I visited a precast concrete firm that wants to print walls and street furniture. They have the mix, the staff and an empty hall bay. They need a large overhead gantry robot cell: a four-axis machine that carries a mortar nozzle over a print bed, with its guarding. The pump and control cabinet are separate orders.

What they need:
- The nozzle works in a room of 9 x 4.5 x 2.8 m. It travels at 1 m/s level and 0.5 m/s up and down. It turns at 360 degrees a second without ever winding up, so that a flat bead follows the path.
- It carries 50 kg at the nozzle, for later heads.
- The bead is 40 mm wide and 10 mm high, and lies within 3 mm of the drawn path.
- Their pump gives up to 30 bar, through a hose of 25 mm bore with a G1 thread.
- The bed takes elements up to 8 x 3.5 m, and double-bead walls to the full height. They also want somewhere in the cell to prime and flush the hose.
- The bay has 13 x 9 m of concrete floor, and anything that swings open must stay inside it. A solid wall closes one short end. Clear height is 8 m.
- Supply is 400 V three-phase at 32 A, and air at 6 bar.
- Cement dust, grit and wash water get everywhere. The nozzle is cleaned every evening and must come off with hand tools.
- Nobody may walk in while it runs, and anyone shut inside must be able to stop it. Nothing may drop when the power fails.

I expect about six a year, each to order. It is a middle-priced machine: they compare us with a light crane and its controls, not with a machine tool.

For the designer: we are crane builders and steel fabricators. We have no mill long enough for a beam, and six a year pays for no dies or moulds.

## Design

**What moves, and what it weighs**

The strokes are given, so I start with mass. From the sections I estimate 300 kg for the mast with its 50 kg payload, 640 kg for the loaded trolley and 2,100 kg for the whole moving bridge. Three cases size the machine: starting and stopping these masses, the mast hanging with the power off, and 30 bar of mortar in a turning joint.

**Overhead runways instead of a walking portal**

A portal on floor rails would put wheels and racks in the grit. Its four legs of 180 x 180 x 8 tube would also add about 560 kg to the moving 2,100 kg. I put two fixed runways on six columns instead, with their tops at 3,500 mm and 5,750 mm between centres. Each is a 200 x 300 x 10 box. With the trolley at one end, one side of the bridge brings about 12.9 kN. Taken as a single load on a simple span of 5,345 mm, that gives 22 MPa and 1.7 mm of sag at most.

For the long axis I weigh profiled ball rails against crane wheels. Ball rails need two seats parallel over 5.75 m, and we can't mill them. So the bridge runs on four plain 200 mm wheels on bright flat bar. Track rollers grip the flanks of each rail with 0.1 mm of play, so each end carriage follows its own rail and its own rack. The columns give way to an error of span.

Two box girders, 180 x 300 x 8, straddle the mast. Under the loaded trolley they sag about 0.6 mm (3.1 kN each on 5,520 mm). The trolley and mast do need ball rails. Their seats are steel-filled epoxy, 1 to 5 mm thick, cast against ground straightedges on welded pads. That replaces the long mill with patience.

**One straight mast**

A telescopic mast would save headroom but needs a second set of guides above wet mortar. A one-piece mast reaches 7.08 m at the top of its stroke, and the hall has 8 m, so one piece it is: 180 square with a 5 mm wall. At 1 m/s² and full reach it bends about 0.5 mm.

Without balance, the loaded mast's 3.0 kN would use most of the drive's 3.7 kN. A counterweight would add some 200 kg to the trolley. I use an air cylinder of 100 mm bore joined to a 130 litre receiver. At 2.2 bar on 7,360 mm² it lifts 1.6 kN, rising to 2.0 kN with the mast down. The empty mast weighs about 2.5 kN, so in normal work it rests on the same flank of its rack.

**Drives**

The three linear axes use the same servo (7.3 N m, with a 13 N m brake) and the same module 3 pinion of 25 teeth. At full speed the motor turns at 2,550 rpm, below its 3,000.

- Along the runways: one motor on each side, since a single motor would push the bridge askew. Together they give 3.7 kN (2 x 7.3 x 10 x 0.95 / 0.0375). At 1 m/s² the bridge needs 2.1 kN plus rolling drag.
- Across: 1.85 kN, against 0.64 kN plus drag.
- Up: 3.7 kN through 20:1, against about 1.7 kN. The brake holds 6.9 kN, over twice the loaded mast without air.
- Nozzle: 36 N m. If 30 bar pressed the full width of both seals on their sleeve at a friction of 0.3, they would take 24 N m.

The near runway motor sits between the girders. The far one stands in a round housing on a tower and reaches its rack by a jack shaft.

Each linear axis has one sensor that holds it to 250 mm/s over the last 250 mm and another that stops it 1 mm past the stroke. Behind them stand buffers. The bridge brings 1,050 J to a pair rated at 1,100 J. With the trolley at one end, one buffer would get about 650 J against its 550 J, so for now the bridge relies on its slow-down sensor. That stays open: it needs larger buffers, which also take the push of the drives. The trolley brings 320 J to 500 J.

**The turning nozzle**

A motor beside the nozzle would sit in the splash, so it goes on top of the mast and drives down through a 30 x 3 tube. That tube winds up 0.6 degrees at rated torque, which the 3:1 belt cuts to 0.2 at the nozzle.

The swivel has two angular-contact bearings, because pressure on the 35 mm sleeve pushes down with 2.9 kN. Two 40 bar lip seals run on a hardened sleeve with grease between them. Whatever passes them lands on a floor above the bearings and drains out. The passage narrows from 491 to 386 mm² and ends in a parallel land 20 mm long.

**How it is made**

At six a year everything structural is laser-cut plate, folded sheet or sawn section, welded and painted. Shapes stay flat or simply bent, and the screw holes for rails and racks are drilled after welding. The wet parts are turned from stainless bar. The head plate is aluminium plate, painted because cement attacks it. Servos, gearboxes, racks, rails, chains, cylinder and fence are bought.

**Bed, cables and hose**

The bed is 9,400 x 3,960 mm of 30 mm plywood on steel tubes. The nozzle reaches 445 mm past its front edge, and that lane is for priming and flushing.

Cables rise in a duct on a middle column and pass through three energy chains. The long chain's upper run glides on its lower run and on acetal bars, as it can't span some 5 m freely. The mortar hose hangs on a rope under the near runway and is clipped to the mast. Its bow rises through a slot in the trolley. I shift the cross stroke 90 mm toward the far side to keep the bow off the near runway motor, which isn't enough with the mast high.

**Assembly and service**

Columns go up first, then the runways are levelled on studs. The bridge is bolted and squared on the floor. Only then are its dowel holes reamed through both plates, so those pieces are matched and not interchangeable. The rail beds are cast next, and the bridge is hoisted. The mast enters the trolley from below and both go up as one. That is tight under 8 m: the mast's top passes about 7.5 m on its way over the girders, so they need a hoist on each side instead of one hook above. The balance cylinder must go in with its rod drawn in, at 7.5 m (with the rod out it needs 9.4 m). The last chain and the head follow. Then the nozzle's shaft goes in from the top with the mast let down, and passes about 7.8 m. The fence comes last. To change the lift motor, the mast is let down on its buffer.

**Check against the brief**

- Working room: met, with 9,080 x 4,520 x 2,820 mm between buffers.
- Speeds and endless turning: met by motor speed and torque (the nozzle's motor needs 1,800 of its 3,000 rpm).
- 50 kg payload: met by the drives and the brake.
- Bead size: to be tested with their mix. The outlet is 40 mm wide, and the nozzle's height over the course below sets the 10 mm.
- Path within 3 mm: to be tested. Pinion backlash allows 0.3 mm, and the sway of the columns adds to the mast's bend. In height, with the trolley midway, the runways (taken as simple spans), girders and bed can give up to 3.3 mm together (1.4 + 0.6 + 1.3). That is over the 3 mm, so the control must correct the sag.
- 30 bar, 25 mm bore, G1: met by ratings (seals 40 bar, hose coupling 50). Seal life is to be tested.
- Elements of 8 x 3.5 m: met, 9 x 3.96 m can be printed. The bed is narrower than the cross stroke.
- Full-height walls: strength and accuracy to be tested, and clearance missed near the front edge, where the hose can touch them. A double-bead wall along the bed brings 4.8 kN a metre. With joists only at the panels' edges, the plywood would sag about 5 mm midway against the 3 mm allowed, so each row of panels has one more under its middle. Half the span cuts that to an eighth, about 0.6 mm, at 4 MPa. Two joists then share the wall and add 0.4 mm, as they run through over four spans. On three feet the beams would add about 2 mm, so each stands on five and adds 0.3 mm at most. The bed thus sinks by 1.3 mm. Under a wall nearer to one joist than to the next it also tilts, by up to 3.1 mm a metre (1.9 in the plywood, 0.8 between the joists and 0.4 in the beams). Each course is laid true and leans only with what is laid after it, so a wall of 2.8 m moves aside most at half its height, by about 2.2 mm (3.1 x 2.8 / 4). The bed thus takes up to 2.2 mm of the 3 mm, and backlash 0.3. Whether the mast's bend, the columns' sway and the plywood's creep fit in the other 0.5 must be worked out before release; if not, the bed needs closer joists. Then a tall wall must show what the rest of the machine adds.
- Bay: met, about 11.5 x 8.0 m with the gate open, and 7.08 m high.
- Supply: met. The motors total 9.6 kW, and 32 A gives 22 kVA. The pump's load isn't in this and must be asked for. Of the 6 bar of air, the balance takes 2.2.
- Dust and water: sealed bearings, double wipers and sideways rack teeth. To be tested.
- Nozzle off with hand tools: met, six M6 screws.
- Keeping people out: met for walking in but not yet for reaching in, with a 2.1 m fence on three sides and an interlocked gate. The runway ends stand close to the hall's wall, which closes the fourth side. The mesh is drawn with openings of up to 148 x 186 mm, beyond the 120 mm that ISO 13857's reach distances cover, so it must be finer.
- Stopping it from inside: met. Of the five stop buttons four are inside. The two on the front fence are out of reach from behind the bed, so two more are on the back fence, where nobody is much over 3 m from one. Their cables are clipped along the hall's wall and so cross no gateway.
- Nothing drops: met by the brake.
- Price: not costed. That must be done, against a light crane, before release.

Weak spots, all still open:
- The hose is paid out by hand for each print. It hangs down to about 2.5 m above the floor, or lower if too much is paid out, so it can touch a tall wall near the front edge. On a print 8 m long the far end lies 5.8 m from the rope (4 + 1.8), and when the bridge comes back that slack drops to the floor. With the mast high and the trolley at the near end, it can lean on the motor's shelf. Before release the near runway must hold up this slack, and the bridge must carry the hose to the trolley above the tallest wall, 3.05 m from the floor (0.25 of bed + 2.8), and clear of that shelf, which could chafe it through at 30 bar. Its route, its bends and its drag on the bridge have to be worked out.
- If the nozzle snags at full drive peak with the mast down, the lower pair of guide blocks sees about 80 kN (8.1 x 3,585 / 355). They need inspecting after such a crash. Their screws and seats must be shown to bear it, or the drives' peak must come down.
- The nozzle bearings' stack scatters, and I expect some of the heads to need fitting by hand, until a shim is drawn that takes it up.

The new support for the hose, along the near runway and on the bridge, isn't in the model yet, nor are the larger buffers, the finer mesh and the shim.

design.py (build123d, millimetres) builds the pieces and their assembly, and ends with product, the parts list, where each made piece names the folder of its shop programs. Its other words: bodies: what moves as one, the first standing still; joins: how the copies of a body hold; joints: a tree, each at 0 in the pose drawn; stops: copies that meet at the end of a range; couples: gears, screws, belts and cables; cables: drawn only; order: each copy with the way it comes from, and how far; show: about six seconds of the product at work; stands: false if it is held, hung or bolted down; mounted: what a wall, door or bench holds; carries: the load of its use; yearly: how many are made in a year; spec: the ratings, loads, sizes and flows of such a product; drives: what moves each axis; tools: tool points with their payload; tolerances: datums, sizes and fits that matter, by piece. Part 1 of 5:

FILE: design.py
"""Four-axis gantry robot for concrete printing, 9 x 4.5 x 2.8 m, with its bed and fence."""

from collections import defaultdict, namedtuple
from functools import cache
from math import acos, asin, atan2, cos, degrees, pi, radians, sin, tan

from build123d import *


Tube = namedtuple("Tube", "w h wall r")
Pipe = namedtuple("Pipe", "d wall")
Flat = namedtuple("Flat", "w h")
Fold = namedtuple("Fold", "line t r")  # the middle line of a bent sheet's section, its thickness and inside radius
Turned = namedtuple("Turned", "outside bore")  # (diameter, z) from the lower end up
Keyseat = namedtuple("Keyseat", "shaft w h length depth")  # DIN 6885 A
Slot = namedtuple("Slot", "w length depth")
Servo = namedtuple("Servo", "square length spigot circle hole shaft shaft_l")
Chain = namedtuple("Chain", "pins width ends")  # for each end bracket: its side (1 over the links, -1 under them), the size of its holes and their places

# ---- Cut edges: small pieces are tumbled; on those too large for the tub, the open edges are broken at the bench
EDGE_BREAK = 0.3

# ---- Frame
RUNWAY, RUN_L, RUN_TOP, SPAN = Tube(200, 300, 10, 16), 11300, 3500, 5750
RUN_CAP_T = 6
RUN_HALF = RUN_L / 2 - RUN_CAP_T  # two lengths, butt welded over the middle column
RUN_BOTTOM = RUN_TOP - RUNWAY.h
COLUMN, COLUMN_X, COLUMN_TOP = Tube(180, 180, 8, 16), 5345, 3108
BASE_W, BASE_T, ANCHOR_PITCH = 300, 25, 240
CAP_L, CAP_W, CAP_T, SEAT_W, STUD_PITCH = 460, 220, 20, 168, (370, 108)
BRACE, BRACE_ANGLE, BRACE_Z = Tube(120, 100, 5, 10), 30, 2160
BRACE_HEAD, BRACE_HEAD_T, BRACE_BOLTS = (160, 320), 12, [(x, y) for x in (-66, 66) for y in (-135, 0, 135)]
BRACE_FOOT, BRACE_FOOT_T, BRACE_ANCHORS = (220, 240), 15, (0, 170)
BRACE_L = (BRACE_Z - BRACE_FOOT_T) / cos(radians(BRACE_ANGLE))
CRANE_RAIL, CRANE_RAIL_L = Flat(50, 30), 5255  # bright drawn flat, EN 10278 h11: 49.84 to 50 wide; its joint is ground flush
STOP_X, STOP_L, STOP_W, STOP_H, STOP_BASE_T, STOP_T = 5380, 190, 120, 180, 15, 12
STOP_BOLTS = [(x, y) for x in (50, 165) for y in (-40, 40)]
HOSE_HANGS = (1756, -2850, 2780)  # where a rope holds the mortar hose under the near runway
ROPE_EYE_D, ROPE_EYE_R, ROPE_EYE_LEG = 10, 20, 25  # the rope is tied to an eye of round bar

# ---- Racks and pinions, module 3, 20 degrees
MODULE, TEETH, BACKLASH = 3, 25, 0.3  # a pinion has 0.4 of room toward its rack
PITCH, PINION_R = pi * MODULE, MODULE * TEETH / 2
RACK_W, RACK_LINE, RACK_HOLE_Y, RACK_GRIP, RACK_STEP = 29, 26, 10, 20, 27  # a screw every 27 teeth, in every second hole of a stock rack
RACK_TEETH = {"X": 999, "Y": 494, "Z": 324}
RACK_SCREWS = {axis: teeth // RACK_STEP for axis, teeth in RACK_TEETH.items()}
RACK_PADS = {"Y": Flat(20, 25), "Z": Flat(20, 20)}
LEDGE, LEDGE_Z, LEDGE_HOLES = Flat(50, 20), 3340, 21  # the ledges of the X racks
LEDGE_L = LEDGE_HOLES * RACK_STEP * PITCH
RACK_DROP = 69  # from a gearbox's face to the seat of its rack
PINION_FACE, QUENCH_R = (-71, -39), 0.6
PINION = Turned([(79, -71), (81, -70), (81, -40), (79, -39), (58, -39), (56, -38), (56, -13), (54, -12)], [(34, -71), (32, -70), (32, -13), (34, -12)])

# ---- Drives
AXIS_SERVO, NOZZLE_SERVO = Servo(126, 240, 110, 130, 9, 24, 50), Servo(90, 235, 60, 90, 6.6, 14, 30)
GEARBOX_D, GEARBOX_L, GEARBOX_SPIGOT, GEARBOX_CIRCLE = 120, 150, 80, 104
OUTPUT_SHOULDER, OUTPUT_END, OUTPUT_KEY, OUTPUT_KEY_Z = -12, -70, Keyseat(32, 10, 8, 45, 5), -40
DRIVE_PLATE, DRIVE_PLATE_T, DRIVE_BOLTS, DRIVE_HOLE = (200, 134), 12, (164, 90), 92
SERVO_FLANGE, PLUG_L = 12, 50
TRAVEL_RATIO, LIFT_RATIO, NOZZLE_RATIO = 10, 20, 10
SERVO_RATED, SERVO_PEAK, NOZZLE_RATED, NOZZLE_PEAK, EFFICIENCY = 7.3, 16, 1.27, 1.9, 0.95  # N m; the drivers limit the peaks to what the gearboxes and the belt bear
ANGLE_BOX_Z, ANGLE_BOX_L, ANGLE_BOX_BOLTS = 72, 290, (130, 140)

# ---- Size 30 ball rails (ISO 12090-1)
RAIL_W, RAIL_H, RAIL_GRIP, RAIL_STEP, RAIL_PAD = 28, 26, 14, 80, Flat(40, 10)
RAIL_SCREWS, RAIL_BED_T, RAIL_SHOULDER, FITTING_T = {"Y": 64, "Z": 42}, 3, 4, 5
RAIL_SEAT = RAIL_PAD.h + RAIL_BED_T
BLOCK_L, BLOCK_W, GUIDE_H, BLOCK_BOLTS = 98, 60, 45, (40, 40)

# ---- Ends of travel. One sensor of each slide holds it to 250 mm/s over the long flags, the other stops it over the short ones
STROKES, SLOW_DOWN, OVERTRAVEL = {"X": 9000, "Y": 4500, "Z": 2800}, 250, 1  # from full speed, with 50 ms for the brakes to close, X stops in 200, Y in 145 and Z in 40
FLAG, FLAG_L, SENSOR_GAP, SENSOR_OUT, SENSOR_L = Flat(20, 20), 90, 3, 30, 72
FLAGS = {"Sensor flag": (OVERTRAVEL, FLAG_L), "Slow flag": (-SLOW_DOWN, SLOW_DOWN + FLAG_L)}  # where each begins, past the working stroke, and its length
ABSORBER_D, ABSORBER_L, ABSORBER_STROKE, ABSORBER_OUT, ABSORBER_NOSE = 25, 130, 40, 60, 10  # two at each end of Y take 500 J; the loaded trolley brings 320
SPRING_BUFFER_D, SPRING_BUFFER_L, SPRING_BUFFER_STROKE = 70, 80, 6  # takes 110 J; the loaded mast brings 80

# ---- Bridge
BRIDGE_X = 2320
CARRIAGE_L, CARRIAGE_W, CARRIAGE_H, CARRIAGE_Z, CARRIAGE_CUT = 1520, 200, 300, 3545, 135
CARRIAGE_TOP = CARRIAGE_Z + CARRIAGE_H
SIDE_T, LID_T, TOP_L, BOTTOM_L = 12, 10, 1070, 900
CARRIAGE_IN = CARRIAGE_W - 2 * SIDE_T
WHEEL_D, WHEEL_X = 200, 620
AXLE_Z = RUN_TOP + CRANE_RAIL.h + WHEEL_D / 2
WHEEL = Turned([(WHEEL_D - 4, -30), (WHEEL_D, -28), (WHEEL_D, 28), (WHEEL_D - 4, 30), (80, 30), (80, 59), (78, 60)], [(42, -30), (40, -29), (40, 59), (42, 60)])
AXLE, AXLE_KEY, AXLE_KEY_Z, WHEEL_SCREW_Z = Turned([(38, -85), (39.98, -84), (39.98, 152), (38, 153)], []), Keyseat(40, 12, 8, 70, 5), 20, 45
UCF_W, UCF_T, UCF_H, UCF_BOLTS, UCF_SCREW_Z = 130, 15, 51, (102, 102), 44  # flange bearing UCF208
# Each carriage follows its own rail, and so its own rack; the columns give way to an error of span, with about 1.6 kN a mm
ROLLER_D, ROLLER_X, ROLLER_Z, ROLLER_PLAY, ROLLER_NECK = 140, 505, 3539, 0.1, (28, 6.5)
ROLLER_Y = (CRANE_RAIL.w + ROLLER_D) / 2 + ROLLER_PLAY
ROLLER_BRACKET, ROLLER_REACH = Fold([(-39, 56), (-39, 3), (39, 3), (39, 56)], 6, 8), (-35, 115)
SLIDE, SLIDE_ENDS, SLIDE_BOLTS = Flat(50, 15), (-25, 117), [(85, 0), (106, 0)]  # outward from the roller; its screws stand beside the runway
BRACKET_FRONT, BRACKET_FRONT_T, PUSH_SCREW_Z = (84, 30), 10, ROLLER_BRACKET.t + SLIDE.h / 2
HOOK_X, HOOK_Y, HOOK_W, HOOK_T, HOOK_PLAY = {-1: 700, 1: 400}, 185, 40, 15, 2  # four hooks reach under the rack ledges and hold the bridge down
HOOK_Z = LEDGE_Z - HOOK_PLAY - CARRIAGE_Z
HOOK_BOLTS = [(HOOK_Y, HOOK_Z + z) for z in (-20, 45)]
SIDE_HOLES, END_HOLES = [(530, 262), (530, 152), (725, 150), (725, 37)], (136, 90, 0, 90)  # the upper holes in the sides take the hoist's shackles
BUFFER_L, BUFFER_Z = 80, 3650  # two at each end take 1100 J; the loaded bridge brings 1050
COVER_T, COVER_SCREWS = 3, (30, 95, 160)  # down the slope
GIRDER, GIRDER_X = Tube(180, 300, 8, 12), 310
FLANGE_W, FLANGE_T = 264, 15
FLANGE_BOLTS = [(x, 40 + 55 * k) for x in (-113, 113) for k in range(5)]
FLANGE_DOWELS, DOWEL_HOLE = [(-113, 67.5), (113, 232.5)], 9.97  # reamed with the carriages once the bridge is square
GIRDER_L = SPAN - CARRIAGE_W - 2 * FLANGE_T
Y_RAIL_X, Y_RACK_X = 252, 356
X_PINION_Y = RUNWAY.w / 2 + LEDGE.w - 2 * RACK_HOLE_Y + RACK_LINE + PINION_R
X_DRIVE_Z = LEDGE_Z + LEDGE.h + RACK_DROP
NEAR_DRIVE_X, FAR_DRIVE_X = 40, 675
SHELF_L, SHELF_T, SHELF_Y, HANGER_T = 220, 15, (125, 280), 12
SHELF_TOP = X_DRIVE_Z - DRIVE_PLATE_T
TOWER_IN, TOWER_TOP, TOWER_BOLTS = 138, 3852, (200, 50)
HOUSING, HOUSING_L, HOUSING_RIM, HOUSING_CIRCLE, HOUSING_RING_T = Pipe(230, 4), 545, 270, 250, 25
HOUSING_GLANDS, HOUSING_GLAND_Z = (102, 78), 520  # degrees round it, at the back
HOUSING_LID_T, BAND_T, BAND_L, BAND_Z, BAND_WRAP = 5, 6, 110, 250, 358  # the band is rolled with an open seam, and springs over the tube
FAR_DRIVE_Z = TOWER_TOP + SHELF_T + DRIVE_PLATE_T
JACK_TOP, JACK_D, JACK_SHOULDER = FAR_DRIVE_Z - X_DRIVE_Z + OUTPUT_END - 2, 46, UCF_H - DRIVE_PLATE_T  # the shaft stands on its bearing by this shoulder
JACK_SHAFT = Turned([(30, OUTPUT_END), (31.98, OUTPUT_END + 1), (31.98, OUTPUT_SHOULDER), (39, OUTPUT_SHOULDER), (39.98, OUTPUT_SHOULDER + 0.5),
                     (39.98, JACK_SHOULDER), (JACK_D, JACK_SHOULDER), (JACK_D, JACK_TOP - 58.5), (JACK_D - 1, JACK_TOP - 58),
                     (31.98, JACK_TOP - 58), (31.98, JACK_TOP - 1), (30, JACK_TOP)], [])
JACK_KEYS = (OUTPUT_KEY_Z, JACK_TOP - 30)
TANK_D, TANK_L, TANK_DOME, TANK_H, TANK_BOLTS, BALANCE_HOSE_D = 390, 970, 105, 290, (630, 110), 18
COCK_X, COCK_W, COCK_L = 270, 24, 55  # the cock under the receiver
TRAY_X, TRAY_T, TRAY_BAR = (-750, 350), 2, Flat(30, 8)
TOW_Z, TOW_L, TOW_BLOCK, TOW_BLOCK_L = 3508, 425, Tube(60, 100, 6, 9), 270
TOW_ARM = Fold([(-88, 200), (-88, 42), (-48, 2), (78, 2), (118, 42), (118, 200)], 4, 5)

# ---- Chain troughs and energy chains
TROUGH_L, TROUGH_W, TROUGH_H, TROUGH_T = 1830, 320, 145, 2
TROUGH = Fold([(s * (TROUGH_W - TROUGH_T) / 2, y) for s, y in ((-1, TROUGH_H), (-1, TROUGH_T / 2), (1, TROUGH_T / 2), (1, TROUGH_H))], TROUGH_T, 2)
TROUGH_OUT, X_TROUGH_Z, Y_TROUGH_Z = 290, 3268, 3830  # its middle from the beam's side; its underside
TROUGH_ARM, TROUGH_ARM_L, TROUGH_BOLTS, TROUGH_END = Tube(60, 40, 6, 9), 500, (30, 240), 400
ARM_PLATE, ARM_PLATE_T = (120, 56), 8
GLIDE_BAR, GLIDE_SCREWS, WALL_HOLES = Flat(30, 16), 7, 8
GLIDE_STEP = TROUGH_L / WALL_HOLES
GLIDE_L = GLIDE_STEP * GLIDE_SCREWS
CHAIN_W, CHAIN_H, CHAIN_R, CHAIN_PITCH, CHAIN_END, CHAIN_END_T, LINK_T = 300, 60, 200, 95, 40, 8, 10
GLIDE_Z = TROUGH_T + CHAIN_H - GLIDE_BAR.h  # the bars lie level with the top of the lower run
TOW_LIFT, LIFTED_LINKS = TOW_Z - TOW_BLOCK.h - X_TROUGH_Z - TROUGH_T - 2 * CHAIN_H, 4  # the towed end rides clear of both
Y_CHAIN_W, Y_CHAIN_BOLTS, Y_CHAIN_ASIDE = 175, (TROUGH_BOLTS[0], TROUGH_BOLTS[1] / 2), TROUGH_BOLTS[1] / 4
X_BEND, X_LANDING, Y_FIXED, Y_BEND = -1830, 100, -TROUGH_L / 2, 1750
Z_CHAIN_W, Z_CHAIN_R, Z_BEND, Z_CHAIN_ENDS, Z_CHAIN_BOLTS = 225, 220, 4700, (4110, 3720), (30, 110)
GUIDE_BOLTS = [(z, x) for z in (-30, 0, 30) for x in (-85, 85)]
DUCT_Z, DUCT_L, DUCTS, DUCT_BOLTS = 900, 430, 5, (0, 300)
DUCT_MIDDLES = [DUCT_Z + (k + 0.5) * DUCT_L for k in range(DUCTS)]
DUCT, DUCT_LID = Fold([(-84.25, 58), (-84.25, 0.75), (84.25, 0.75), (84.25, 58)], 1.5, 1.5), Fold([(86, 38), (86, 60.25), (-86, 60.25), (-86, 38)], 1.5, 1.5)
DUCT_SCREW_Y = 47
INLET, INLET_BOLTS, INLET_GLANDS = (220, 300, 110), (100, 240), [(x, 40) for x in (-40, 0, 80, 40, -80)] + [(-60, 18), (-90, 18)]  # the connector box on the column
INLET_PLUG_D = 14
LOOM, LOOM_OUT, TERMINALS = (72, 46), 33, (190, 60, 60)

# ---- Trolley
TROLLEY_Y, Y_TRAVEL = 915, STROKES["Y"] / 2 + 10  # to each pair of shock absorbers
Y_MIDDLE = 90  # the stroke lies toward the far side, so that the bow of the mortar hose stays clear of the near X drive
DECK_Z, DECK_T = CARRIAGE_TOP + RAIL_SEAT + GUIDE_H + FITTING_T, 20
DECK_TOP = DECK_Z + DECK_T
DECK_X, DECK_FRONT, DECK_BACK, TONGUE_Y, DECK_RIGHT = 300, -275, 290, -660, 560
Y_BLOCK_Y, Y_DRIVE = 185, (Y_RACK_X + RACK_LINE + PINION_R, 30)
MAST = Tube(180, 180, 5, 10)
STAND_X, STAND_T = MAST.w / 2 + RAIL_SEAT + GUIDE_H, 20
CHEEK_X, CHEEK_T, WELL, WELL_Z, WALL_T = STAND_X + FITTING_T, 15, (-250, 143), 3415, 12
SLOT_W, SLOT_END, FAIRLEAD_D = 130, -565, 20  # the well is open to the front, where the bow of the mortar hose rises with the mast
FAIRLEAD_R, FAIRLEAD_LEG = (SLOT_W - FAIRLEAD_D) / 2, WELL[0] - SLOT_END - SLOT_W / 2
COLLAR_W, COLLAR_T, COLLAR_Z, EYE_BOLTS = 45, 15, 3522, (380, 440)
Z_RAIL_Y, Z_BLOCK_Z, Z_RACK_Y = -50, (3490, 3845), 34
Z_DRIVE = (Z_RACK_Y + RACK_LINE + PINION_R, 4045)
GUIDE, GUIDE_L = Fold([(-119, 70), (-119, 2), (119, 2), (119, 70)], 4, 4), 685
GUARD, GUARD_H = Fold([(410, -130), (550, -130), (550, 140), (410, 140)], 3, 3), 70
RAMP_X, RAMP_Y, RAMP_W, RAMP_ANGLE, RAMP_T, RIB_LAP = -845, -66, 160, 25, 6, 110
Y_TOW = (-GIRDER_X - GIRDER.w / 2 - TROUGH_OUT, -20, Y_TROUGH_Z + TROUGH_T + 2 * CHAIN_R)
CYLINDER_Y, CYLINDER_W, CYLINDER_L, CYLINDER_CAP, CYLINDER_BOLTS = 225, 110, 3050, 60, (89, 89)  # ISO 15552, bore 100
CYLINDER_BAND_Z = 710
PAD_L, LUG, LUG_T, LUG_HOLES, LUG_Z, POST, POST_D = 40, (48, 100), 20, [(26.5, -25), (26.5, 25)], 3670, (0, 130), 60
X_SENSOR_X, X_SENSOR_Z, Y_SENSOR_Y, Y_SENSOR_Z, Z_SENSOR_X, Z_SENSOR_Z = 200, (3425, 3468), 105, (3590, 3750), (-55, 55), 3560
BOX, BOX_BOLTS, BOARD, BOARD_T, BOARD_BOLTS, BOARD_Z = (120, 80, 45), (106, 0), (90, 60), 1.6, (80, 50), 9  # junction boxes
BOX_FLOOR, BOX_LID_BOLTS, BOX_GLANDS = 3, (108, 68), [(15 * k, 30) for k in (-2.5, -1.5, -0.5, 0.5, 1.5, 2.5)]
BRIDGE_EARTH, DECK_EARTH, MAST_EARTH, LUG_PAD = (-630, 3800), (-200, -130), (50, 3500), 1  # earth screws
BOARD_TERMINALS = [(x + 8, -15) for x, _ in BOX_GLANDS[:5]] + [(0, 23)]  # five sensors and the trunk; three are spare on the bridge
BRIDGE_BOX, TROLLEY_BOX = (-530, 3760), (-95, 3740)

# ---- Mast
BED_TOP, TIP_Z, COURSE = 250, 1170, 10
TIP_LOW, Z_TRAVEL = BED_TOP + SPRING_BUFFER_STROKE + 2, STROKES["Z"] + 20  # between buffers; the lower one is solid with the nozzle 2 over the bed
FIRST_COURSE = BED_TOP + COURSE - TIP_Z
HEAD_H, FOOT_W, FOOT_T, MAST_TOP, CROWN_T = 310, 200, 20, 5030, 20
CROWN_ARM, CROWN_BOLTS = (135, 180), (60, 136)
FOOT_Z = TIP_Z + HEAD_H
MAST_L = MAST_TOP - 2 * CROWN_T - FOOT_Z - FOOT_T
Z_RANGE = (TIP_LOW - TIP_Z, TIP_LOW + Z_TRAVEL - TIP_Z)
Z_RAIL_MID, Z_RACK_MID = 3190, 3478
STANDOFF, STANDOFF_L = Tube(140, 66, 6, 8), 80
HOSE_D, COUPLING_L, HOSE_CLIP_Z, HOSE_CLIP_BOLTS = 38, 120, (2320, 2990), (90, 0)
MAST_PORTS, TOP_PORT_Z, PORT_D = [(0, 3590), (50, 1760)], 4950, 40  # where cables pass the mast's front and left walls

# ---- Print head, z from the underside of the mast's flange
HEAD_Y, HEAD_W, HEAD_T, HEAD_FRONT = -175.5, 170, 25, -245  # at these centres a belt of 600 goes on slack
HEAD_BOLTS, HEAD_DOWELS, COVER_BOLT_Y, COVER_BOLT_Z = (120, 120), (120, 0), (-220, 30), -12
HEAD_SEATS = [(0, 52.02, 15, 44), (HEAD_Y, 80, 5, 61)]  # y, seat, its depth, bore: bearing 6205, and the bearing body's spigot
BELT_PITCH, BELT_W, BELT_T, PULLEY_TEETH, PULLEY_Z = 5, 25, 1.7, (24, 72), (-62, -30)  # HTD 5M
PULLEY_R = [n * BELT_PITCH / (2 * pi) - 0.57 for n in PULLEY_TEETH]
BELT_LEAN, IDLER_D, IDLER_ALONG, IDLER_WASHER = asin((PULLEY_R[1] - PULLEY_R[0]) / -HEAD_Y), 32, 131, (30, 13, 6)
ECCENTRIC_D, ECCENTRIC_THROW, ECCENTRIC_TURN = 24, 5, 135  # turned by so many degrees from where the idler just touches the slack belt
IDLER_OUT, IDLER_CLOCK = PULLEY_R[0] + BELT_T + IDLER_D / 2 - ECCENTRIC_THROW, BELT_LEAN + radians(ECCENTRIC_TURN)
IDLER_SEAT = (IDLER_OUT * cos(BELT_LEAN) + IDLER_ALONG * sin(BELT_LEAN), IDLER_OUT * sin(BELT_LEAN) - IDLER_ALONG * cos(BELT_LEAN))
IDLER = (IDLER_SEAT[0] + ECCENTRIC_THROW * cos(IDLER_CLOCK), IDLER_SEAT[1] + ECCENTRIC_THROW * sin(IDLER_CLOCK))
SHAFT, SHAFT_L = Pipe(30, 3), MAST_TOP - FOOT_Z - 43  # its upper stub floats 3 in the gearbox
STUB = Turned([(15, -61), (15.98, -60.5), (15.98, -29.5), (24, -29.5), (24.98, -28.5), (24.98, 0), (30, 0), (30, 10), (23.7, 10), (23.7, 39), (22, 40)], [])
STUB_KEY, TUBE_KEY, PULLEY_KEY_Z = Keyseat(16, 5, 5, 22, 3), Keyseat(40, 12, 8, 28, 5), -45
# The swivel: two seals run on a hard sleeve, and grease from between them purges the upper lip. What passes both is flung onto a floor over the bearings, and leaves by two drains
FLOOR_Z, SEAL_Z, SEAL_W, LANTERN_W, FEED_Z, FEED_FLANGE_T = 35, 47, 7, 6, 51, 12
GREASE_Z, DRAIN_X, DRAIN = SEAL_Z + SEAL_W + LANTERN_W / 2, 44, Slot(12, 40, FEED_Z - FLOOR_Z + 1)
BODY = Turned([(79, -4.5), (79.96, -4), (79.96, 0), (120, 0), (120, 9.5), (119, 10), (88, 10), (88, FEED_Z - 0.5), (87, FEED_Z)],
              [(69, -4.5), (68.02, -4), (68.02, 25), (60, 25), (60, 31), (36, 31), (36, FLOOR_Z), (50, FLOOR_Z), (50, 42.9), (56, 42.9), (56, FEED_Z - 0.5), (57, FEED_Z)])
RETAINER = Turned([(55.9, 42.9), (55.9, 46.9)], [(35.4, 42.9), (35.4, 46.9)])  # backs the seals, 0.2 clear of the sleeve
SLEEVE = Turned([(35, 30), (35, 68), (33.5, 70)], [(31, 30), (30, 30.5), (30, 70)])
BODY_CIRCLE, FEED_CIRCLE, NOZZLE_CIRCLE, HEAD_FLANGE_T, PORT_Z = 104, 74, 66, 10, 96
PORT_X, PORT_FACE, GASKET_T = 25, 32, 1.7  # the sensor seals on a flat; the hose gasket of 2 is squeezed to 1.7
FEED_TUBE = Turned([(55, SEAL_Z), (55.96, SEAL_Z + 0.5), (55.96, FEED_Z), (88, FEED_Z), (88, FEED_Z + FEED_FLANGE_T - 0.5), (87, FEED_Z + FEED_FLANGE_T), (58, FEED_Z + FEED_FLANGE_T),
                    (58, 119), (56, 120), (33.25, 120), (33.25, 138), (29.5, 140)],
                   [(46, SEAL_Z), (45, SEAL_Z + 0.5), (45, 67), (42, 67), (25, 82), (25, 140)])  # G1 A (ISO 228-1, 55 degrees) for the hose coupling; the open cone is rinsed with the bore
TURNING_TUBE = Turned([(32.5, -130), (33.95, -128), (33.95, -104), (38, -104), (40, -103), (40, -5), (40.02, -4), (40.02, 25), (47, 25), (47, 30), (30.03, 30), (30.03, 69), (29, 70)], [(25, -130), (25, 70)])
PULLEY_NUT, NUT_CIRCLE, COVER_HOLE = Turned([(79, -82), (80, -81.5), (80, -62.5), (79, -62)], [(40, -82), (40, -62)]), 62, 84  # the nut shuts the hole by which the cover passes the holder's flange
ZERO_PIN_R, ZERO_PIN_D = 48, 6.1  # a pin of 6 through cover and pulley into the head plate sets C to zero, and holds the tube against the spanner
LOCK_Z, LOCK_SLOT = -114.5, Keyseat(34, 6, 6, 9, 2)  # milled where the set screw stands with the holder tight on the tube's end
FLATS, FLATS_Z, FLATS_L, NOZZLE_PIN = 46, -185, 28, [(0, NOZZLE_CIRCLE / 2)]
SPACER = Turned([(47, -30), (47, -5)], [(41, -30), (40.1, -29.5), (40.1, -5.5), (41, -5)])
SHAFT_SPACER = Turned([(32, -30), (32, -15)], [(26, -30), (25.1, -29.5), (25.1, -15.5), (26, -15)])
NOZZLE_Z = -262
HOLDER = Turned([(80, NOZZLE_Z), (80, NOZZLE_Z + 11.5), (79, NOZZLE_Z + 12), (50, NOZZLE_Z + 12), (50, -84.5), (49, -84)],
                [(35.5, NOZZLE_Z), (34, NOZZLE_Z + 1.5), (34, NOZZLE_Z + 12.2), (25, NOZZLE_Z + 12.2), (25, -130), (34, -130), (34, -120.5), (35.5, -119), (35.5, -110), (38.5, -110), (38.5, -106), (40, -106), (40, -84)])
NOZZLE = Turned([(46, -HEAD_H), (52, -HEAD_H + 20), (52, NOZZLE_Z - 10), (79, NOZZLE_Z - 10), (80, NOZZLE_Z - 9.5), (80, NOZZLE_Z), (33.95, NOZZLE_Z), (33.95, NOZZLE_Z + 10.5), (32.5, NOZZLE_Z + 12)],
                [(0, -HEAD_H + 14), (9.8, -HEAD_H + 14), (25, -HEAD_H + 38), (25, NOZZLE_Z + 12)])
RING_GROOVE, TUBE_RING_Z, NOZZLE_RING_Z = (30.8, 2.7), -124, NOZZLE_Z + 6  # for O-rings 30 x 2
TUBE_THREAD, HOLDER_THREAD, FEED_THREAD = (-104, -60), (-84, -106), (140, 124)
OUTLET, OUTLET_R, LAND_H, THROAT_L, THROAT_H = (40, 10), 4, 20, 24, 39  # the slot widens as the cone closes: the passage narrows from 490 to 386 mm2, and ends parallel
BELT_COVER = Fold([(-85.9, -2), (-85.9, -78.75), (85.9, -78.75), (85.9, -2)], 1.5, 1.5)

# ---- Bed and fence
BED_Y, PANEL, PANEL_T, PANEL_SCREWS, PANELS = 90, (2350, 990), 30, (1600, 940), 4  # the nozzle reaches all of its width, and a lane in front where the hose is primed and flushed with the mast down
JOIST, JOIST_L, JOIST_Y = Tube(80, 50, 3, 6), 4700, (-1930, -1485, -990, -495, 0, 495, 990, 1485, 1930)  # every second one lies under the middle of a row of panels, and its holes stay empty
BEAM, BEAM_L, BEAM_STEP, BEAMS, BED_FEET, BED_PAD_T = Tube(100, 100, 4, 8), 4180, 1150, 9, (-2040, -1020, 0, 1020, 2040), 20
BEAM_Z = BED_TOP - PANEL_T - JOIST.h - BEAM.h
RIVET_NUT_D, RIVET_NUT_L = 9, 15
FENCE_CORNER, FENCE_H, FENCE_POST, FENCE_FOOT_T, FENCE_ANCHORS = (5735, -3325), 2100, 56, 6, (0, 110)
WIDE, MIDDLE, NARROW = 1470, 1230, 1000
FRONT_BAYS, SIDE_BAYS, BACK_BAYS = [WIDE] * 2 + [NARROW] + [WIDE] * 5, [NARROW] + [MIDDLE] * 4 + [NARROW], [WIDE] * 3 + [NARROW] + [WIDE] * 4
MESH_Z, MESH_FRAME, MESH, WIRE, MESH_SCREW_Z = (150, 2090), 20, (140, 190), 3, (400, 1900)
BUTTON_Z, LATCH_Z, INTERLOCK_Z, HINGE_Z, FITTING_BOLTS = 1220, 985, 1380, (550, 1750), (0, 100)
FITTING_HOLES = [z + s * FITTING_BOLTS[1] / 2 for z in (BUTTON_Z, LATCH_Z, INTERLOCK_Z, *HINGE_Z) for s in (-1, 1)]
INNER_HOLES, INNER_BUTTONS = FITTING_HOLES[:2], (3, 6, 16, 20)  # the posts with a stop button inside the cell
GATE_GAP, PINTLE, KNUCKLE_R, KNUCKLE_L = 12, (-34, 17), 10, 50  # the pin's place on its post's outer face
GATE_HALF = (NARROW - FENCE_POST) / 2 - GATE_GAP
SILL_W, SILL_H, SILL_L, SILL_CHANNEL, SILL_ANCHORS = 100, 14, 900, (12, 10), (760, 56)  # the cable cover on the floor of the gateway
FENCE_CABLE_OUT, WALL_CABLE_X = FENCE_POST / 2 + 5, 5 - RUN_L / 2
GATE_HOLES = [(MESH_FRAME / 2 - GATE_HALF, z - sum(MESH_Z) / 2 + s * FITTING_BOLTS[1] / 2) for z in (LATCH_Z, INTERLOCK_Z) for s in (-1, 1)]

X, Y, Z = Vector(1, 0, 0), Vector(0, 1, 0), Vector(0, 0, 1)
CUT, CENTRE = Mode.SUBTRACT, [(0, 0)]
COARSE = {3: 0.5, 4: 0.7, 5: 0.8, 6: 1, 8: 1.25, 10: 1.5, 12: 1.75, 14: 2, 20: 2.5}


# ======== Outlines and patterns

def span(x0, x1, y0, y1):
    return [(x0, y0), (x1, y0), (x1, y1), (x0, y1)]


def rect(w, h, x=0, y=0):
    """The corners of a rectangle; two points if one side is 0."""
    return list(dict.fromkeys(span(x - w / 2, x + w / 2, y - h / 2, y + h / 2)))


def circle(d, count, start=0):
    return [(d / 2 * cos(radians(start + 360 * k / count)), d / 2 * sin(radians(start + 360 * k / count))) for k in range(count)]


def hexagon(across_flats):
    return circle(across_flats / cos(pi / 6), 6)


def row(step, count):
    return [step * (k - (count - 1) / 2) for k in range(count)]


def mirrored(right):
    """An outline from its right half."""
    return right + [(-x, y) for x, y in reversed(right)]


def at(x=0, y=0, z=0, up=Z, along=None):
    """A place whose z is `up` and whose x is `along`."""
    return Plane((x, y, z), along if along is not None else Y if abs(up.X) > 0.99 else X, up).location


# ======== Features: each adds to, or cuts, the part that is being built

def slab(outline, z0, z1, plane=Plane.XY, r=0, mode=Mode.ADD):
    with BuildSketch(plane.offset(z0), mode=Mode.PRIVATE) as sketch:
        Polygon(*outline, align=None)
        if r:
            fillet(sketch.vertices(), r)
    extrude(sketch.sketch, z1 - z0, dir=plane.z_dir, mode=mode)


def slabs(outlines, z0, z1, plane=Plane.XY, mode=Mode.ADD):
    extrude([plane.offset(z0) * Face(Wire.make_polygon(outline)) for outline in outlines], z1 - z0, dir=plane.z_dir, mode=mode)


def disc(d, z0, z1, points=CENTRE, plane=Plane.XY, mode=Mode.ADD):
    with Locations(*[plane.location * Pos(x, y, (z0 + z1) / 2) for x, y in points]):
        Cylinder(d / 2, abs(z1 - z0), mode=mode)


def holes(d, z0, z1, points=CENTRE, plane=Plane.XY):
    disc(d, z0, z1, points, plane, CUT)


def revolved(profile, place=Location(), mode=Mode.ADD):
    """A closed profile of (diameter, z) about the z of a place."""
    with BuildSketch(Plane(place * Plane.XZ.location), mode=Mode.PRIVATE) as sketch:
        Polygon(*[(d / 2, z) for d, z in profile], align=None)
    revolve(sketch.sketch, Axis(place), mode=mode)


def turned(shape):
    bore = shape.bore or [(0, shape.outside[-1][1])]
    revolved(shape.outside + bore[::-1] + ([(0, shape.outside[0][1])] if bore[0][0] == 0 else []))


def blind_taps(d, depth, places):
    """Tapped holes down the z of each place; the core hole runs three pitches further and ends in the drill's point."""
    core, floor = d - COARSE[d], depth + 3 * COARSE[d]
    for place in places:
        revolved([(0, 0), (d, 0), (d, -depth), (core, -depth), (core, -floor), (0, -floor - 0.3 * core)], place, CUT)


def countersunk(d, clear, t, places):
    """Holes for ISO 10642 heads."""
    for place in places:
        revolved([(0, 0), (2.24 * d, 0), (clear, (clear - 2.24 * d) / 2), (clear, -t), (0, -t)], place, CUT)


def break_edges(cut_edges, size):
    """A size of 0 leaves the piece as it comes off the laser or saw."""
    if size:
        chamfer(cut_edges, size)


def sheet_rims(t):
    """Where the cut faces of bent sheet meet its two sides."""
    across = lambda edge: abs(edge.length - t) < 0.001
    return [edge for face in faces() if any(map(across, face.edges())) for edge in face.edges() if not across(edge)]


def box_tube(section, z0, z1, plane=Plane.XY, lift=0):
    slab(rect(section.w, section.h, 0, lift), z0, z1, plane, section.r)
    slab(rect(section.w - 2 * section.wall, section.h - 2 * section.wall, 0, lift), z0, z1, plane, section.r - section.wall, CUT)


def lying(section, length):
    """Tube or flat bar along X, about its middle, on z = 0."""
    if isinstance(section, Tube):
        box_tube(section, -length / 2, length / 2, Plane.YZ, section.h / 2)
    else:
        slab(rect(length, section.w), 0, section.h)


def ring(outside, bore, z0, z1):
    revolved(span(bore, outside, z0, z1))


def folded(fold, z0, z1):
    """Bent sheet with its bend lines along Z."""
    with BuildSketch(Plane.XY.offset(z0), mode=Mode.PRIVATE) as sketch:
        with BuildLine():
            FilletPolyline(*fold.line, radius=fold.r + fold.t / 2)
            offset(amount=fold.t / 2)
        make_face()
        for end, before in (fold.line[:2], fold.line[:-3:-1]):
            with Locations(Location(end, degrees(atan2(end[1] - before[1], end[0] - before[0])))):
                Rectangle(fold.t, 2 * fold.t, align=(Align.MIN, Align.CENTER), mode=CUT)
    extrude(sketch.sketch, z1 - z0, dir=Z)


def key_shape(key, z, mode=Mode.ADD):
    """A parallel key, or its seat, on the +X side of a shaft along Z."""
    with BuildSketch(Plane.YZ.offset(key.shaft / 2 - key.depth), mode=Mode.PRIVATE) as sketch:
        with Locations((0, z)):
            SlotOverall(key.length, key.w, rotation=90)
    extrude(sketch.sketch, key.h, dir=X, mode=mode)


def keyway_depth(key):
    return key.shaft / 2 - key.depth + key.h + 0.3


def keyway(key, z0, z1, r=0):
    slab(span(0, keyway_depth(key) + r / 2, -key.w / 2, key.w / 2), z0, z1, r=r, mode=CUT)


def rack_length(axis):
    return RACK_TEETH[axis] * PITCH


def rack_holes(count, y=RACK_HOLE_Y):
    return [(x, y) for x in row(RACK_STEP * PITCH, count)]


def rail_holes(axis):
    return [(x, 0) for x in row(RAIL_STEP, RAIL_SCREWS[axis])]


def trough_holes(arm=0):
    return rect(*TROUGH_BOLTS, arm) + rect(TROUGH_BOLTS[0], 0, arm)


def on_slope(distance):
    """(x, height) on the cut corner of an end carriage."""
    return CARRIAGE_L / 2 - CARRIAGE_CUT + distance * cos(pi / 4), CARRIAGE_H - distance * sin(pi / 4)


WHEEL_COVER = Fold([(TOP_L / 2, CARRIAGE_H + COVER_T / 2), (on_slope(0)[0] + COVER_T / 2 * tan(pi / 8), CARRIAGE_H + COVER_T / 2),
                    tuple(v + COVER_T / 2 * sin(pi / 4) for v in on_slope(188))], COVER_T, 3)


def upright(x, y, z, normal):
    """A place whose z is the level direction `normal` and whose y points up."""
    return at(x, y, z, normal, Z.cross(normal))


# ======== Frame

@cache
def make_base_plate(edge_break=EDGE_BREAK):
    with BuildPart() as p:
        slab(rect(BASE_W, BASE_W), 0, BASE_T, r=10)
        break_edges(p.edges().filter_by(Plane.XY), edge_break)
        holes(22, 0, BASE_T, rect(ANCHOR_PITCH, ANCHOR_PITCH))
        holes(50, 0, BASE_T)
    return p.part


@cache
def make_corner_column():
    with BuildPart() as p:
        box_tube(COLUMN, BASE_T, COLUMN_TOP)
        for normal in (X, Y):
            holes(8, -COLUMN.wall, 0, [(x, BRACE_Z + y) for x, y in BRACE_BOLTS], Plane(upright(*normal * COLUMN.w / 2, normal)))
    return p.part


@cache
def make_middle_column():
    with BuildPart() as p:
        box_tube(COLUMN, BASE_T, COLUMN_TOP)
        holes(6, -COLUMN.wall, 0, [bolt for z in DUCT_MIDDLES for bolt in rect(*DUCT_BOLTS, 0, z)] + rect(*INLET_BOLTS, 0, DUCT_Z - INLET[1] / 2), Plane.XZ.offset(COLUMN.h / 2))
    return p.part


@cache
def make_cap_plate(edge_break=EDGE_BREAK):
    with BuildPart() as p:
        slab(rect(CAP_L, CAP_W), 0, CAP_T, r=10)
        break_edges(p.edges().filter_by(Plane.XY), edge_break)
        holes(26, 0, CAP_T, rect(*STUD_PITCH) + CENTRE)  # wide, to set the span
    return p.part


@cache
def make_brace():
    low, high = BRACE.w * tan(radians(BRACE_ANGLE)), BRACE.w / tan(radians(BRACE_ANGLE))
    with BuildPart() as p:
        box_tube(BRACE, -low, BRACE_L + high)
        slab([(-BRACE.w, low), (BRACE.w, -low), (BRACE.w, BRACE_L + high), (-BRACE.w, BRACE_L - high)], -BRACE.h, BRACE.h, Plane.XZ, mode=Mode.INTERSECT)
    return p.part


@cache
def make_brace_head(edge_break=EDGE_BREAK):
    with BuildPart() as p:
        slab(rect(*BRACE_HEAD), 0, BRACE_HEAD_T, r=6)
        break_edges(p.edges().filter_by(Plane.XY), edge_break)
        holes(9, 0, BRACE_HEAD_T, BRACE_BOLTS)
    return p.part


@cache
def make_brace_foot():
    with BuildPart() as p:
        slab(rect(*BRACE_FOOT), 0, BRACE_FOOT_T, r=10)
        holes(18, 0, BRACE_FOOT_T, rect(*BRACE_ANCHORS) + CENTRE)
    return p.part


@cache
def make_runway_half():
    with BuildPart() as p:
        box_tube(RUNWAY, 0, RUN_HALF, Plane.YZ, -RUNWAY.h / 2)
        holes(10, -RUNWAY.wall, 0, [(STOP_X + x, y) for x, y in STOP_BOLTS])
    return p.part


@cache
def make_runway_cap():
    with BuildPart() as p:
        slab(rect(RUNWAY.w, RUNWAY.h), 0, RUN_CAP_T, r=RUNWAY.r)
        holes(9, 0, RUN_CAP_T, [(0, 20 - RUNWAY.h / 2)])  # vent
    return p.part


@cache
def make_runway_seat(edge_break=EDGE_BREAK):
    with BuildPart() as p:
        slab(rect(CAP_L, SEAT_W), 0, CAP_T, r=10)
        break_edges(p.edges().filter_by(Plane.XY), edge_break)
        holes(20, 0, CAP_T, rect(*STUD_PITCH))
    return p.part


@cache
def make_rope_eye():
    with BuildPart() as p:
        with BuildLine():
            for x in (-ROPE_EYE_R, ROPE_EYE_R):
                Line((x, 0), (x, -ROPE_EYE_LEG))
            CenterArc((0, -ROPE_EYE_LEG), ROPE_EYE_R, 180, 180)
        with BuildSketch(Plane.XZ):
            with Locations((-ROPE_EYE_R, 0)):
                Circle(ROPE_EYE_D / 2)
        sweep()
    return p.part


@cache
def make_crane_rail():
    with BuildPart() as p:
        lying(CRANE_RAIL, CRANE_RAIL_L)
    return p.part


@cache
def make_rack_ledge():
    """Drilled after welding, by a jig that rides on the crane rail: the rack lies parallel to it within 0.1."""
    with BuildPart() as p:
        lying(LEDGE, LEDGE_L)
        holes(8, 0, LEDGE.h, rack_holes(LEDGE_HOLES, LEDGE.w / 2 - RACK_HOLE_Y))
    return p.part


@cache
def make_flag(piece):
    with BuildPart() as p:
        lying(FLAG, FLAGS[piece][1])
    return p.part


@cache
def make_stop_base():
    with BuildPart() as p:
        slab(span(0, STOP_L, -STOP_W / 2, STOP_W / 2), 0, STOP_BASE_T, r=3)
        holes(11, 0, STOP_BASE_T, STOP_BOLTS)
    return p.part


@cache
def make_stop_face():
    with BuildPart() as p:
        slab(span(-STOP_W / 2, STOP_W / 2, 0, STOP_H), 0, STOP_T, r=3)
    return p.part


@cache
def make_stop_gusset():
    with BuildPart() as p:
        slab([(STOP_T, 0), (STOP_L - 5, 0), (STOP_L - 5, 10), (STOP_T + 20, STOP_H - 5), (STOP_T, STOP_H - 5)], 0, STOP_T)
    return p.part


@cache
def make_arm_plate():
    with BuildPart() as p:
        slab(rect(*ARM_PLATE), 0, ARM_PLATE_T, r=4)
    return p.part


@cache
def make_trough_arm(edge_break=EDGE_BREAK):
    with BuildPart() as p:
        box_tube(TROUGH_ARM, ARM_PLATE_T, TROUGH_ARM_L, Plane.YZ, -TROUGH_ARM.h / 2)
        break_edges(p.edges().group_by(Axis.X)[-1], edge_break)
        holes(6, -TROUGH_ARM.wall, 0, [(TROUGH_OUT + across, along) for along, across in trough_holes()])
    return p.part


@cache
def make_trough_stay():
    with BuildPart() as p:
        slab([(0, 0), (30, 0), (12, TROUGH_H), (0, TROUGH_H)], 0, 6)
    return p.part


@cache
def make_trough(edge_break=EDGE_BREAK):
    arms = [s * (TROUGH_L / 2 - inset) for s in (-1, 1) for inset in (0, TROUGH_END)]
    with BuildPart() as p:
        folded(TROUGH, 1 - TROUGH_L / 2, TROUGH_L / 2 - 1)
        for z in row(705, 3):  # dust falls out, and the cables come up
            slab(rect(260, 260, 0, z), -TROUGH_T, 0, Plane.XZ, 20, CUT)
        holes(7.5, -TROUGH_T, 0, [(x, z) for arm in arms for z, x in trough_holes(arm) if abs(z) < TROUGH_L / 2], Plane.XZ)
        holes(6.6, -TROUGH_W, TROUGH_W, [(GLIDE_Z + GLIDE_BAR.h / 2, z) for z in row(GLIDE_STEP, WALL_HOLES)], Plane.YZ)
        break_edges(sheet_rims(TROUGH_T), edge_break)
    return p.part


@cache
def make_glide_bar():
    with BuildPart() as p:
        lying(GLIDE_BAR, GLIDE_L - 4)
        holes(5, -GLIDE_BAR.w / 2, GLIDE_BAR.w / 2, [(x, GLIDE_BAR.h / 2) for x in row(GLIDE_STEP, GLIDE_SCREWS)], Plane.XZ)
    return p.part


@cache
def make_duct(edge_break=EDGE_BREAK):
    with BuildPart() as p:
        folded(DUCT, 0.5 - DUCT_L / 2, DUCT_L / 2 - 0.5)
        break_edges(sheet_rims(DUCT.t), edge_break)
        holes(6.6, -2 * DUCT.t, DUCT.t, rect(*DUCT_BOLTS), Plane.XZ)
        holes(3.2, -COLUMN.w, COLUMN.w, [(DUCT_SCREW_Y, 0)], Plane.YZ)
    return p.part


@cache
def make_duct_lid(edge_break=EDGE_BREAK):
    half = DUCT_L / 2 - 1.5
    with BuildPart() as p:
        folded(DUCT_LID, -half, half)
        break_edges(sheet_rims(DUCT_LID.t), edge_break)
        holes(4.5, -COLUMN.w, COLUMN.w, [(DUCT_SCREW_Y, 0)], Plane.YZ)
    return p.part


# ======== Bridge

def carriage_side_features(edge_break):
    slab(mirrored([(CARRIAGE_L / 2, 0), (CARRIAGE_L / 2, CARRIAGE_H - CARRIAGE_CUT), on_slope(0)]), 0, SIDE_T, r=4)
    notch_w, notch_h = 2 * ROLLER_BRACKET.line[-1][0] + ROLLER_BRACKET.t + 0.4, ROLLER_Z + ROLLER_BRACKET.line[-1][1] - CARRIAGE_Z
    for s in (-1, 1):
        slab(rect(notch_w, 2 * notch_h, s * ROLLER_X), 0, SIDE_T, mode=CUT)
        holes(50, 0, SIDE_T, [(s * WHEEL_X, AXLE_Z - CARRIAGE_Z)])
        holes(17, 0, SIDE_T, [(s * x, z) for x, z in SIDE_HOLES])
    break_edges(edges().filter_by(Plane.XY), edge_break)
    for s in (-1, 1):
        holes(15.5, 0, SIDE_T, rect(*UCF_BOLTS, s * WHEEL_X, AXLE_Z - CARRIAGE_Z))
        blind_taps(5, 10, [at(s * x, y, SIDE_T / 2, Vector(s, 1, 0).normalized(), Z) for x, y in map(on_slope, COVER_SCREWS)])


@cache
def make_outer_side(edge_break=EDGE_BREAK):
    with BuildPart() as p:
        carriage_side_features(edge_break)
    return p.part


@cache
def make_inner_side(edge_break=EDGE_BREAK):
    with BuildPart() as p:
        carriage_side_features(edge_break)
        holes(12, 0, SIDE_T, [(s * GIRDER_X + x, y) for s in (-1, 1) for x, y in FLANGE_BOLTS])
        holes(DOWEL_HOLE, 0, SIDE_T, [(s * GIRDER_X + x, y) for s in (-1, 1) for x, y in FLANGE_DOWELS])
        holes(70, 0, SIDE_T, [(-130, 160)])  # hand hole
        holes(5, 0, SIDE_T, [(BRIDGE_EARTH[0], BRIDGE_EARTH[1] - CARRIAGE_Z)])
        holes(4, 0, SIDE_T, rect(*BOX_BOLTS, BRIDGE_BOX[0], BRIDGE_BOX[1] - CARRIAGE_Z))
    return p.part


@cache
def make_carriage_top():
    with BuildPart() as p:
        slab(rect(TOP_L, CARRIAGE_IN), 0, LID_T)
        holes(10, 0, LID_T, rect(*TANK_BOLTS))
    return p.part


@cache
def make_carriage_bottom():
    with BuildPart() as p:
        slab(rect(BOTTOM_L, CARRIAGE_IN), 0, LID_T)
    return p.part


@cache
def make_carriage_end():
    drop = RUN_TOP + 8 - CARRIAGE_Z  # two legs straddle the rail and sweep the runway
    with BuildPart() as p:
        slab(mirrored([(55, 0), (55, drop), (CARRIAGE_IN / 2, drop), (CARRIAGE_IN / 2, CARRIAGE_H - CARRIAGE_CUT - 1)]), 0, SIDE_T, r=3)
        holes(12, 0, SIDE_T, [(0, BUFFER_Z - CARRIAGE_Z)])
        holes(13, 0, SIDE_T, rect(*END_HOLES))
    return p.part

@cache
def make_wheel_cover():
    with BuildPart() as p:
        folded(WHEEL_COVER, -CARRIAGE_W / 2, CARRIAGE_W / 2)
        for x, y in map(on_slope, COVER_SCREWS):
            holes(5.5, -1, COVER_T + 1, rect(CARRIAGE_W - SIDE_T, 0), Plane((x, y, 0), Z, (1, 1, 0)))
    return p.part


@cache
def make_roller_bracket():
    height, end, roller = ROLLER_BRACKET.line[0][1], ROLLER_REACH[1], ROLLER_Y - CARRIAGE_W / 2
    with BuildPart() as p:
        folded(ROLLER_BRACKET, *ROLLER_REACH)
        slab([(height, end - 45), (height, end), (height - 18, end)], -50, 50, Plane.YZ, mode=CUT)
        holes(ROLLER_NECK[0] + 4, -ROLLER_BRACKET.t, 0, [(0, roller)], Plane.XZ)
        holes(13, -ROLLER_BRACKET.t, 0, [(0, roller + x) for x, _ in SLIDE_BOLTS], Plane.XZ)  # wide, to set the play
    return p.part


@cache
def make_bracket_front():
    w, h = BRACKET_FRONT
    with BuildPart() as p:
        slab(span(-w / 2, w / 2, 0, h), 0, BRACKET_FRONT_T, r=6)
        holes(10, 0, BRACKET_FRONT_T, [(0, PUSH_SCREW_Z)])
    return p.part


@cache
def make_roller_slide():
    """With the bridge on its rails, a set screw in the bracket's front pushes it to the rail, and two screws clamp it from below."""
    with BuildPart() as p:
        slab(span(*SLIDE_ENDS, -SLIDE.w / 2, SLIDE.w / 2), 0, SLIDE.h)
        holes(20.05, 0, SLIDE.h)
        holes(10, 0, SLIDE.h, SLIDE_BOLTS)
    return p.part


@cache
def make_hook_hanger(edge_break=EDGE_BREAK):
    side, inner, outer, foot = CARRIAGE_W / 2, HOOK_Y - HOOK_W / 2, HOOK_Y + HOOK_W / 2, HOOK_Z - HOOK_W
    with BuildPart() as p:
        slab([(side, 0), (inner, side - inner), (inner, foot), (outer, foot), (outer, -20), (side + 20, 120), (side, 120)], 0, HOOK_T, r=3)
        break_edges(p.edges().filter_by(Plane.XY), edge_break)
        holes(12, 0, HOOK_T, HOOK_BOLTS)
    return p.part


@cache
def make_hook_toe():
    tip, inner, outer, foot, top = RUNWAY.w / 2 + 12, HOOK_Y - HOOK_W / 2, HOOK_Y + HOOK_W / 2, HOOK_Z - HOOK_W, HOOK_BOLTS[1][1] + HOOK_W / 2
    with BuildPart() as p:
        slab([(tip, HOOK_Z), (tip, foot), (outer, foot), (outer, top), (inner, top), (inner, HOOK_Z)], 0, HOOK_T, r=6)
        holes(13, 0, HOOK_T, HOOK_BOLTS)
    return p.part


@cache
def make_wheel():
    with BuildPart() as p:
        turned(WHEEL)
        keyway(AXLE_KEY, WHEEL.bore[0][1], WHEEL.bore[-1][1])
        holes(10, 0, WHEEL_D / 2, [(0, WHEEL_SCREW_Z)], Plane.YZ)
    return p.part


@cache
def make_axle():
    with BuildPart() as p:
        turned(AXLE)
        key_shape(AXLE_KEY, AXLE_KEY_Z, CUT)
    return p.part


@cache
def make_girder():
    with BuildPart() as p:
        lying(GIRDER, GIRDER_L)
    return p.part


@cache
def make_girder_flange():
    with BuildPart() as p:
        slab(span(-FLANGE_W / 2, FLANGE_W / 2, 0, GIRDER.h), 0, FLANGE_T, r=5)
        holes(13.5, 0, FLANGE_T, FLANGE_BOLTS)
        holes(DOWEL_HOLE, 0, FLANGE_T, FLANGE_DOWELS)
        holes(60, 0, FLANGE_T, [(0, GIRDER.h / 2)])
    return p.part


@cache
def make_rail_pad(axis):
    """Bright flat bar; it is tapped in line once the weldment has been straightened to within 2."""
    with BuildPart() as p:
        lying(RAIL_PAD, RAIL_STEP * RAIL_SCREWS[axis])
        holes(8, 0, RAIL_PAD.h, rail_holes(axis))
    return p.part


@cache
def make_rail_bed(axis):
    """A rail's seat and shoulder, cast 1 to 5 thick on the bare pad against ground straightedges. Gauge bars hold these parallel within 0.03,
    on the mast, and on the bolted and dowelled bridge. A long-bed mill would cut them instead"""
    length, top = RAIL_STEP * RAIL_SCREWS[axis], RAIL_BED_T + RAIL_SHOULDER
    with BuildPart() as p:
        lying(Flat(RAIL_PAD.w, top), length)
        slab(span(-length / 2, length / 2, -RAIL_PAD.w / 2, RAIL_W / 2), RAIL_BED_T, top, mode=CUT)
        holes(10, 0, RAIL_BED_T, rail_holes(axis))
    return p.part


@cache
def make_rack_pad(axis):
    with BuildPart() as p:
        lying(RACK_PADS[axis], rack_length(axis))
        holes(8, 0, RACK_PADS[axis].h, rack_holes(RACK_SCREWS[axis], 0))
    return p.part


HANGER_FOOT = [(CARRIAGE_W / 2, 0), (SHELF_Y[0], -25), (SHELF_Y[0], SHELF_TOP - SHELF_T - CARRIAGE_Z), (SHELF_Y[1], SHELF_TOP - SHELF_T - CARRIAGE_Z)]


@cache
def make_drive_hanger(edge_break=EDGE_BREAK):
    with BuildPart() as p:
        slab(HANGER_FOOT + [(SHELF_Y[1], -40), (CARRIAGE_W / 2 + 30, 240), (CARRIAGE_W / 2, 240)], 0, HANGER_T, r=3)
        break_edges(p.edges().filter_by(Plane.XY), edge_break)
    return p.part


@cache
def make_drive_shelf():
    with BuildPart() as p:
        slab(span(-SHELF_L / 2, SHELF_L / 2, *(y - X_PINION_Y for y in SHELF_Y)), 0, SHELF_T)
        holes(DRIVE_HOLE, 0, SHELF_T)
        holes(10, 0, SHELF_T, rect(*DRIVE_BOLTS))
    return p.part


@cache
def make_sensor_plate():
    with BuildPart() as p:
        slab(span(NEAR_DRIVE_X + SHELF_L / 2 + HANGER_T - X_SENSOR_X, 28, -22, X_SENSOR_Z[1] - X_SENSOR_Z[0] + 22), 0, LID_T, r=3)
        holes(18, 0, LID_T, [(0, z - X_SENSOR_Z[0]) for z in X_SENSOR_Z])
    return p.part


@cache
def make_tower_web(edge_break=EDGE_BREAK):
    with BuildPart() as p:
        slab(HANGER_FOOT + [(SHELF_Y[1], TOWER_TOP - CARRIAGE_Z), (CARRIAGE_W / 2, TOWER_TOP - CARRIAGE_Z)], 0, HANGER_T, r=3)
        slab(rect(100, 280, X_PINION_Y, 110), 0, HANGER_T, r=25, mode=CUT)
        break_edges(p.edges().filter_by(Plane.XY), edge_break)
    return p.part


@cache
def make_tower_foot():
    with BuildPart() as p:
        slab(span(-TOWER_IN / 2, TOWER_IN / 2, *(y - X_PINION_Y for y in SHELF_Y)), 0, SHELF_T)
        holes(62, 0, SHELF_T)
        holes(14, 0, SHELF_T, rect(*UCF_BOLTS))
    return p.part


@cache
def make_tower_top():
    with BuildPart() as p:
        slab(rect(HOUSING.d + 10, 2 * X_PINION_Y - CARRIAGE_W - 8), 0, SHELF_T, r=20)
        holes(DRIVE_HOLE, 0, SHELF_T)
        holes(13, 0, SHELF_T, rect(*TOWER_BOLTS))  # wide, to follow the bearing below, by whose holes the mesh is set
    return p.part


def gearbox_seat():
    holes(GEARBOX_SPIGOT, 0, DRIVE_PLATE_T)
    countersunk(8, 9, DRIVE_PLATE_T, [at(x, y, 0, -Z) for x, y in circle(GEARBOX_CIRCLE, 4, 45)])


@cache
def make_drive_plate():
    with BuildPart() as p:
        slab(rect(*DRIVE_PLATE), 0, DRIVE_PLATE_T, r=8)
        gearbox_seat()
        holes(13, 0, DRIVE_PLATE_T, rect(*DRIVE_BOLTS))  # wide, to set the mesh
    return p.part


@cache
def make_housing_base():
    with BuildPart() as p:
        disc(HOUSING.d + 16, 0, DRIVE_PLATE_T)
        gearbox_seat()
        holes(10, 0, DRIVE_PLATE_T, rect(*TOWER_BOLTS))
    return p.part


GLAND_PLACES = [Rot(0, 0, angle) * upright(HOUSING.d / 2, 0, HOUSING_GLAND_Z, X) for angle in HOUSING_GLANDS]


@cache
def make_drive_housing():
    with BuildPart() as p:
        ring(HOUSING.d, HOUSING.d - 2 * HOUSING.wall, 0, HOUSING_L)
        for place in GLAND_PLACES:
            holes(20, -2 * HOUSING.wall, 1, plane=Plane(place))  # M20 x 1.5 for cable glands
    return p.part


@cache
def make_housing_band():
    with BuildPart() as p:
        with BuildSketch(Plane.XZ):
            Polygon(*span(HOUSING.d / 2, HOUSING.d / 2 + BAND_T, 0, BAND_L), align=None)
        revolve(revolution_arc=BAND_WRAP)
    return p.part


@cache
def make_housing_ring():
    with BuildPart() as p:
        ring(HOUSING_RIM, HOUSING.d - 2 * HOUSING.wall, 0, HOUSING_RING_T)
        holes(6, 0, HOUSING_RING_T, circle(HOUSING_CIRCLE, 6))
    return p.part


@cache
def make_housing_lid():
    with BuildPart() as p:
        disc(HOUSING_RIM, 0, HOUSING_LID_T)
        holes(6.6, 0, HOUSING_LID_T, circle(HOUSING_CIRCLE, 6))
    return p.part


@cache
def make_jack_shaft():
    with BuildPart() as p:
        turned(JACK_SHAFT)
        for z in JACK_KEYS:
            key_shape(OUTPUT_KEY, z, CUT)
        blind_taps(12, 24, [at(0, 0, OUTPUT_END, -Z)])
    return p.part
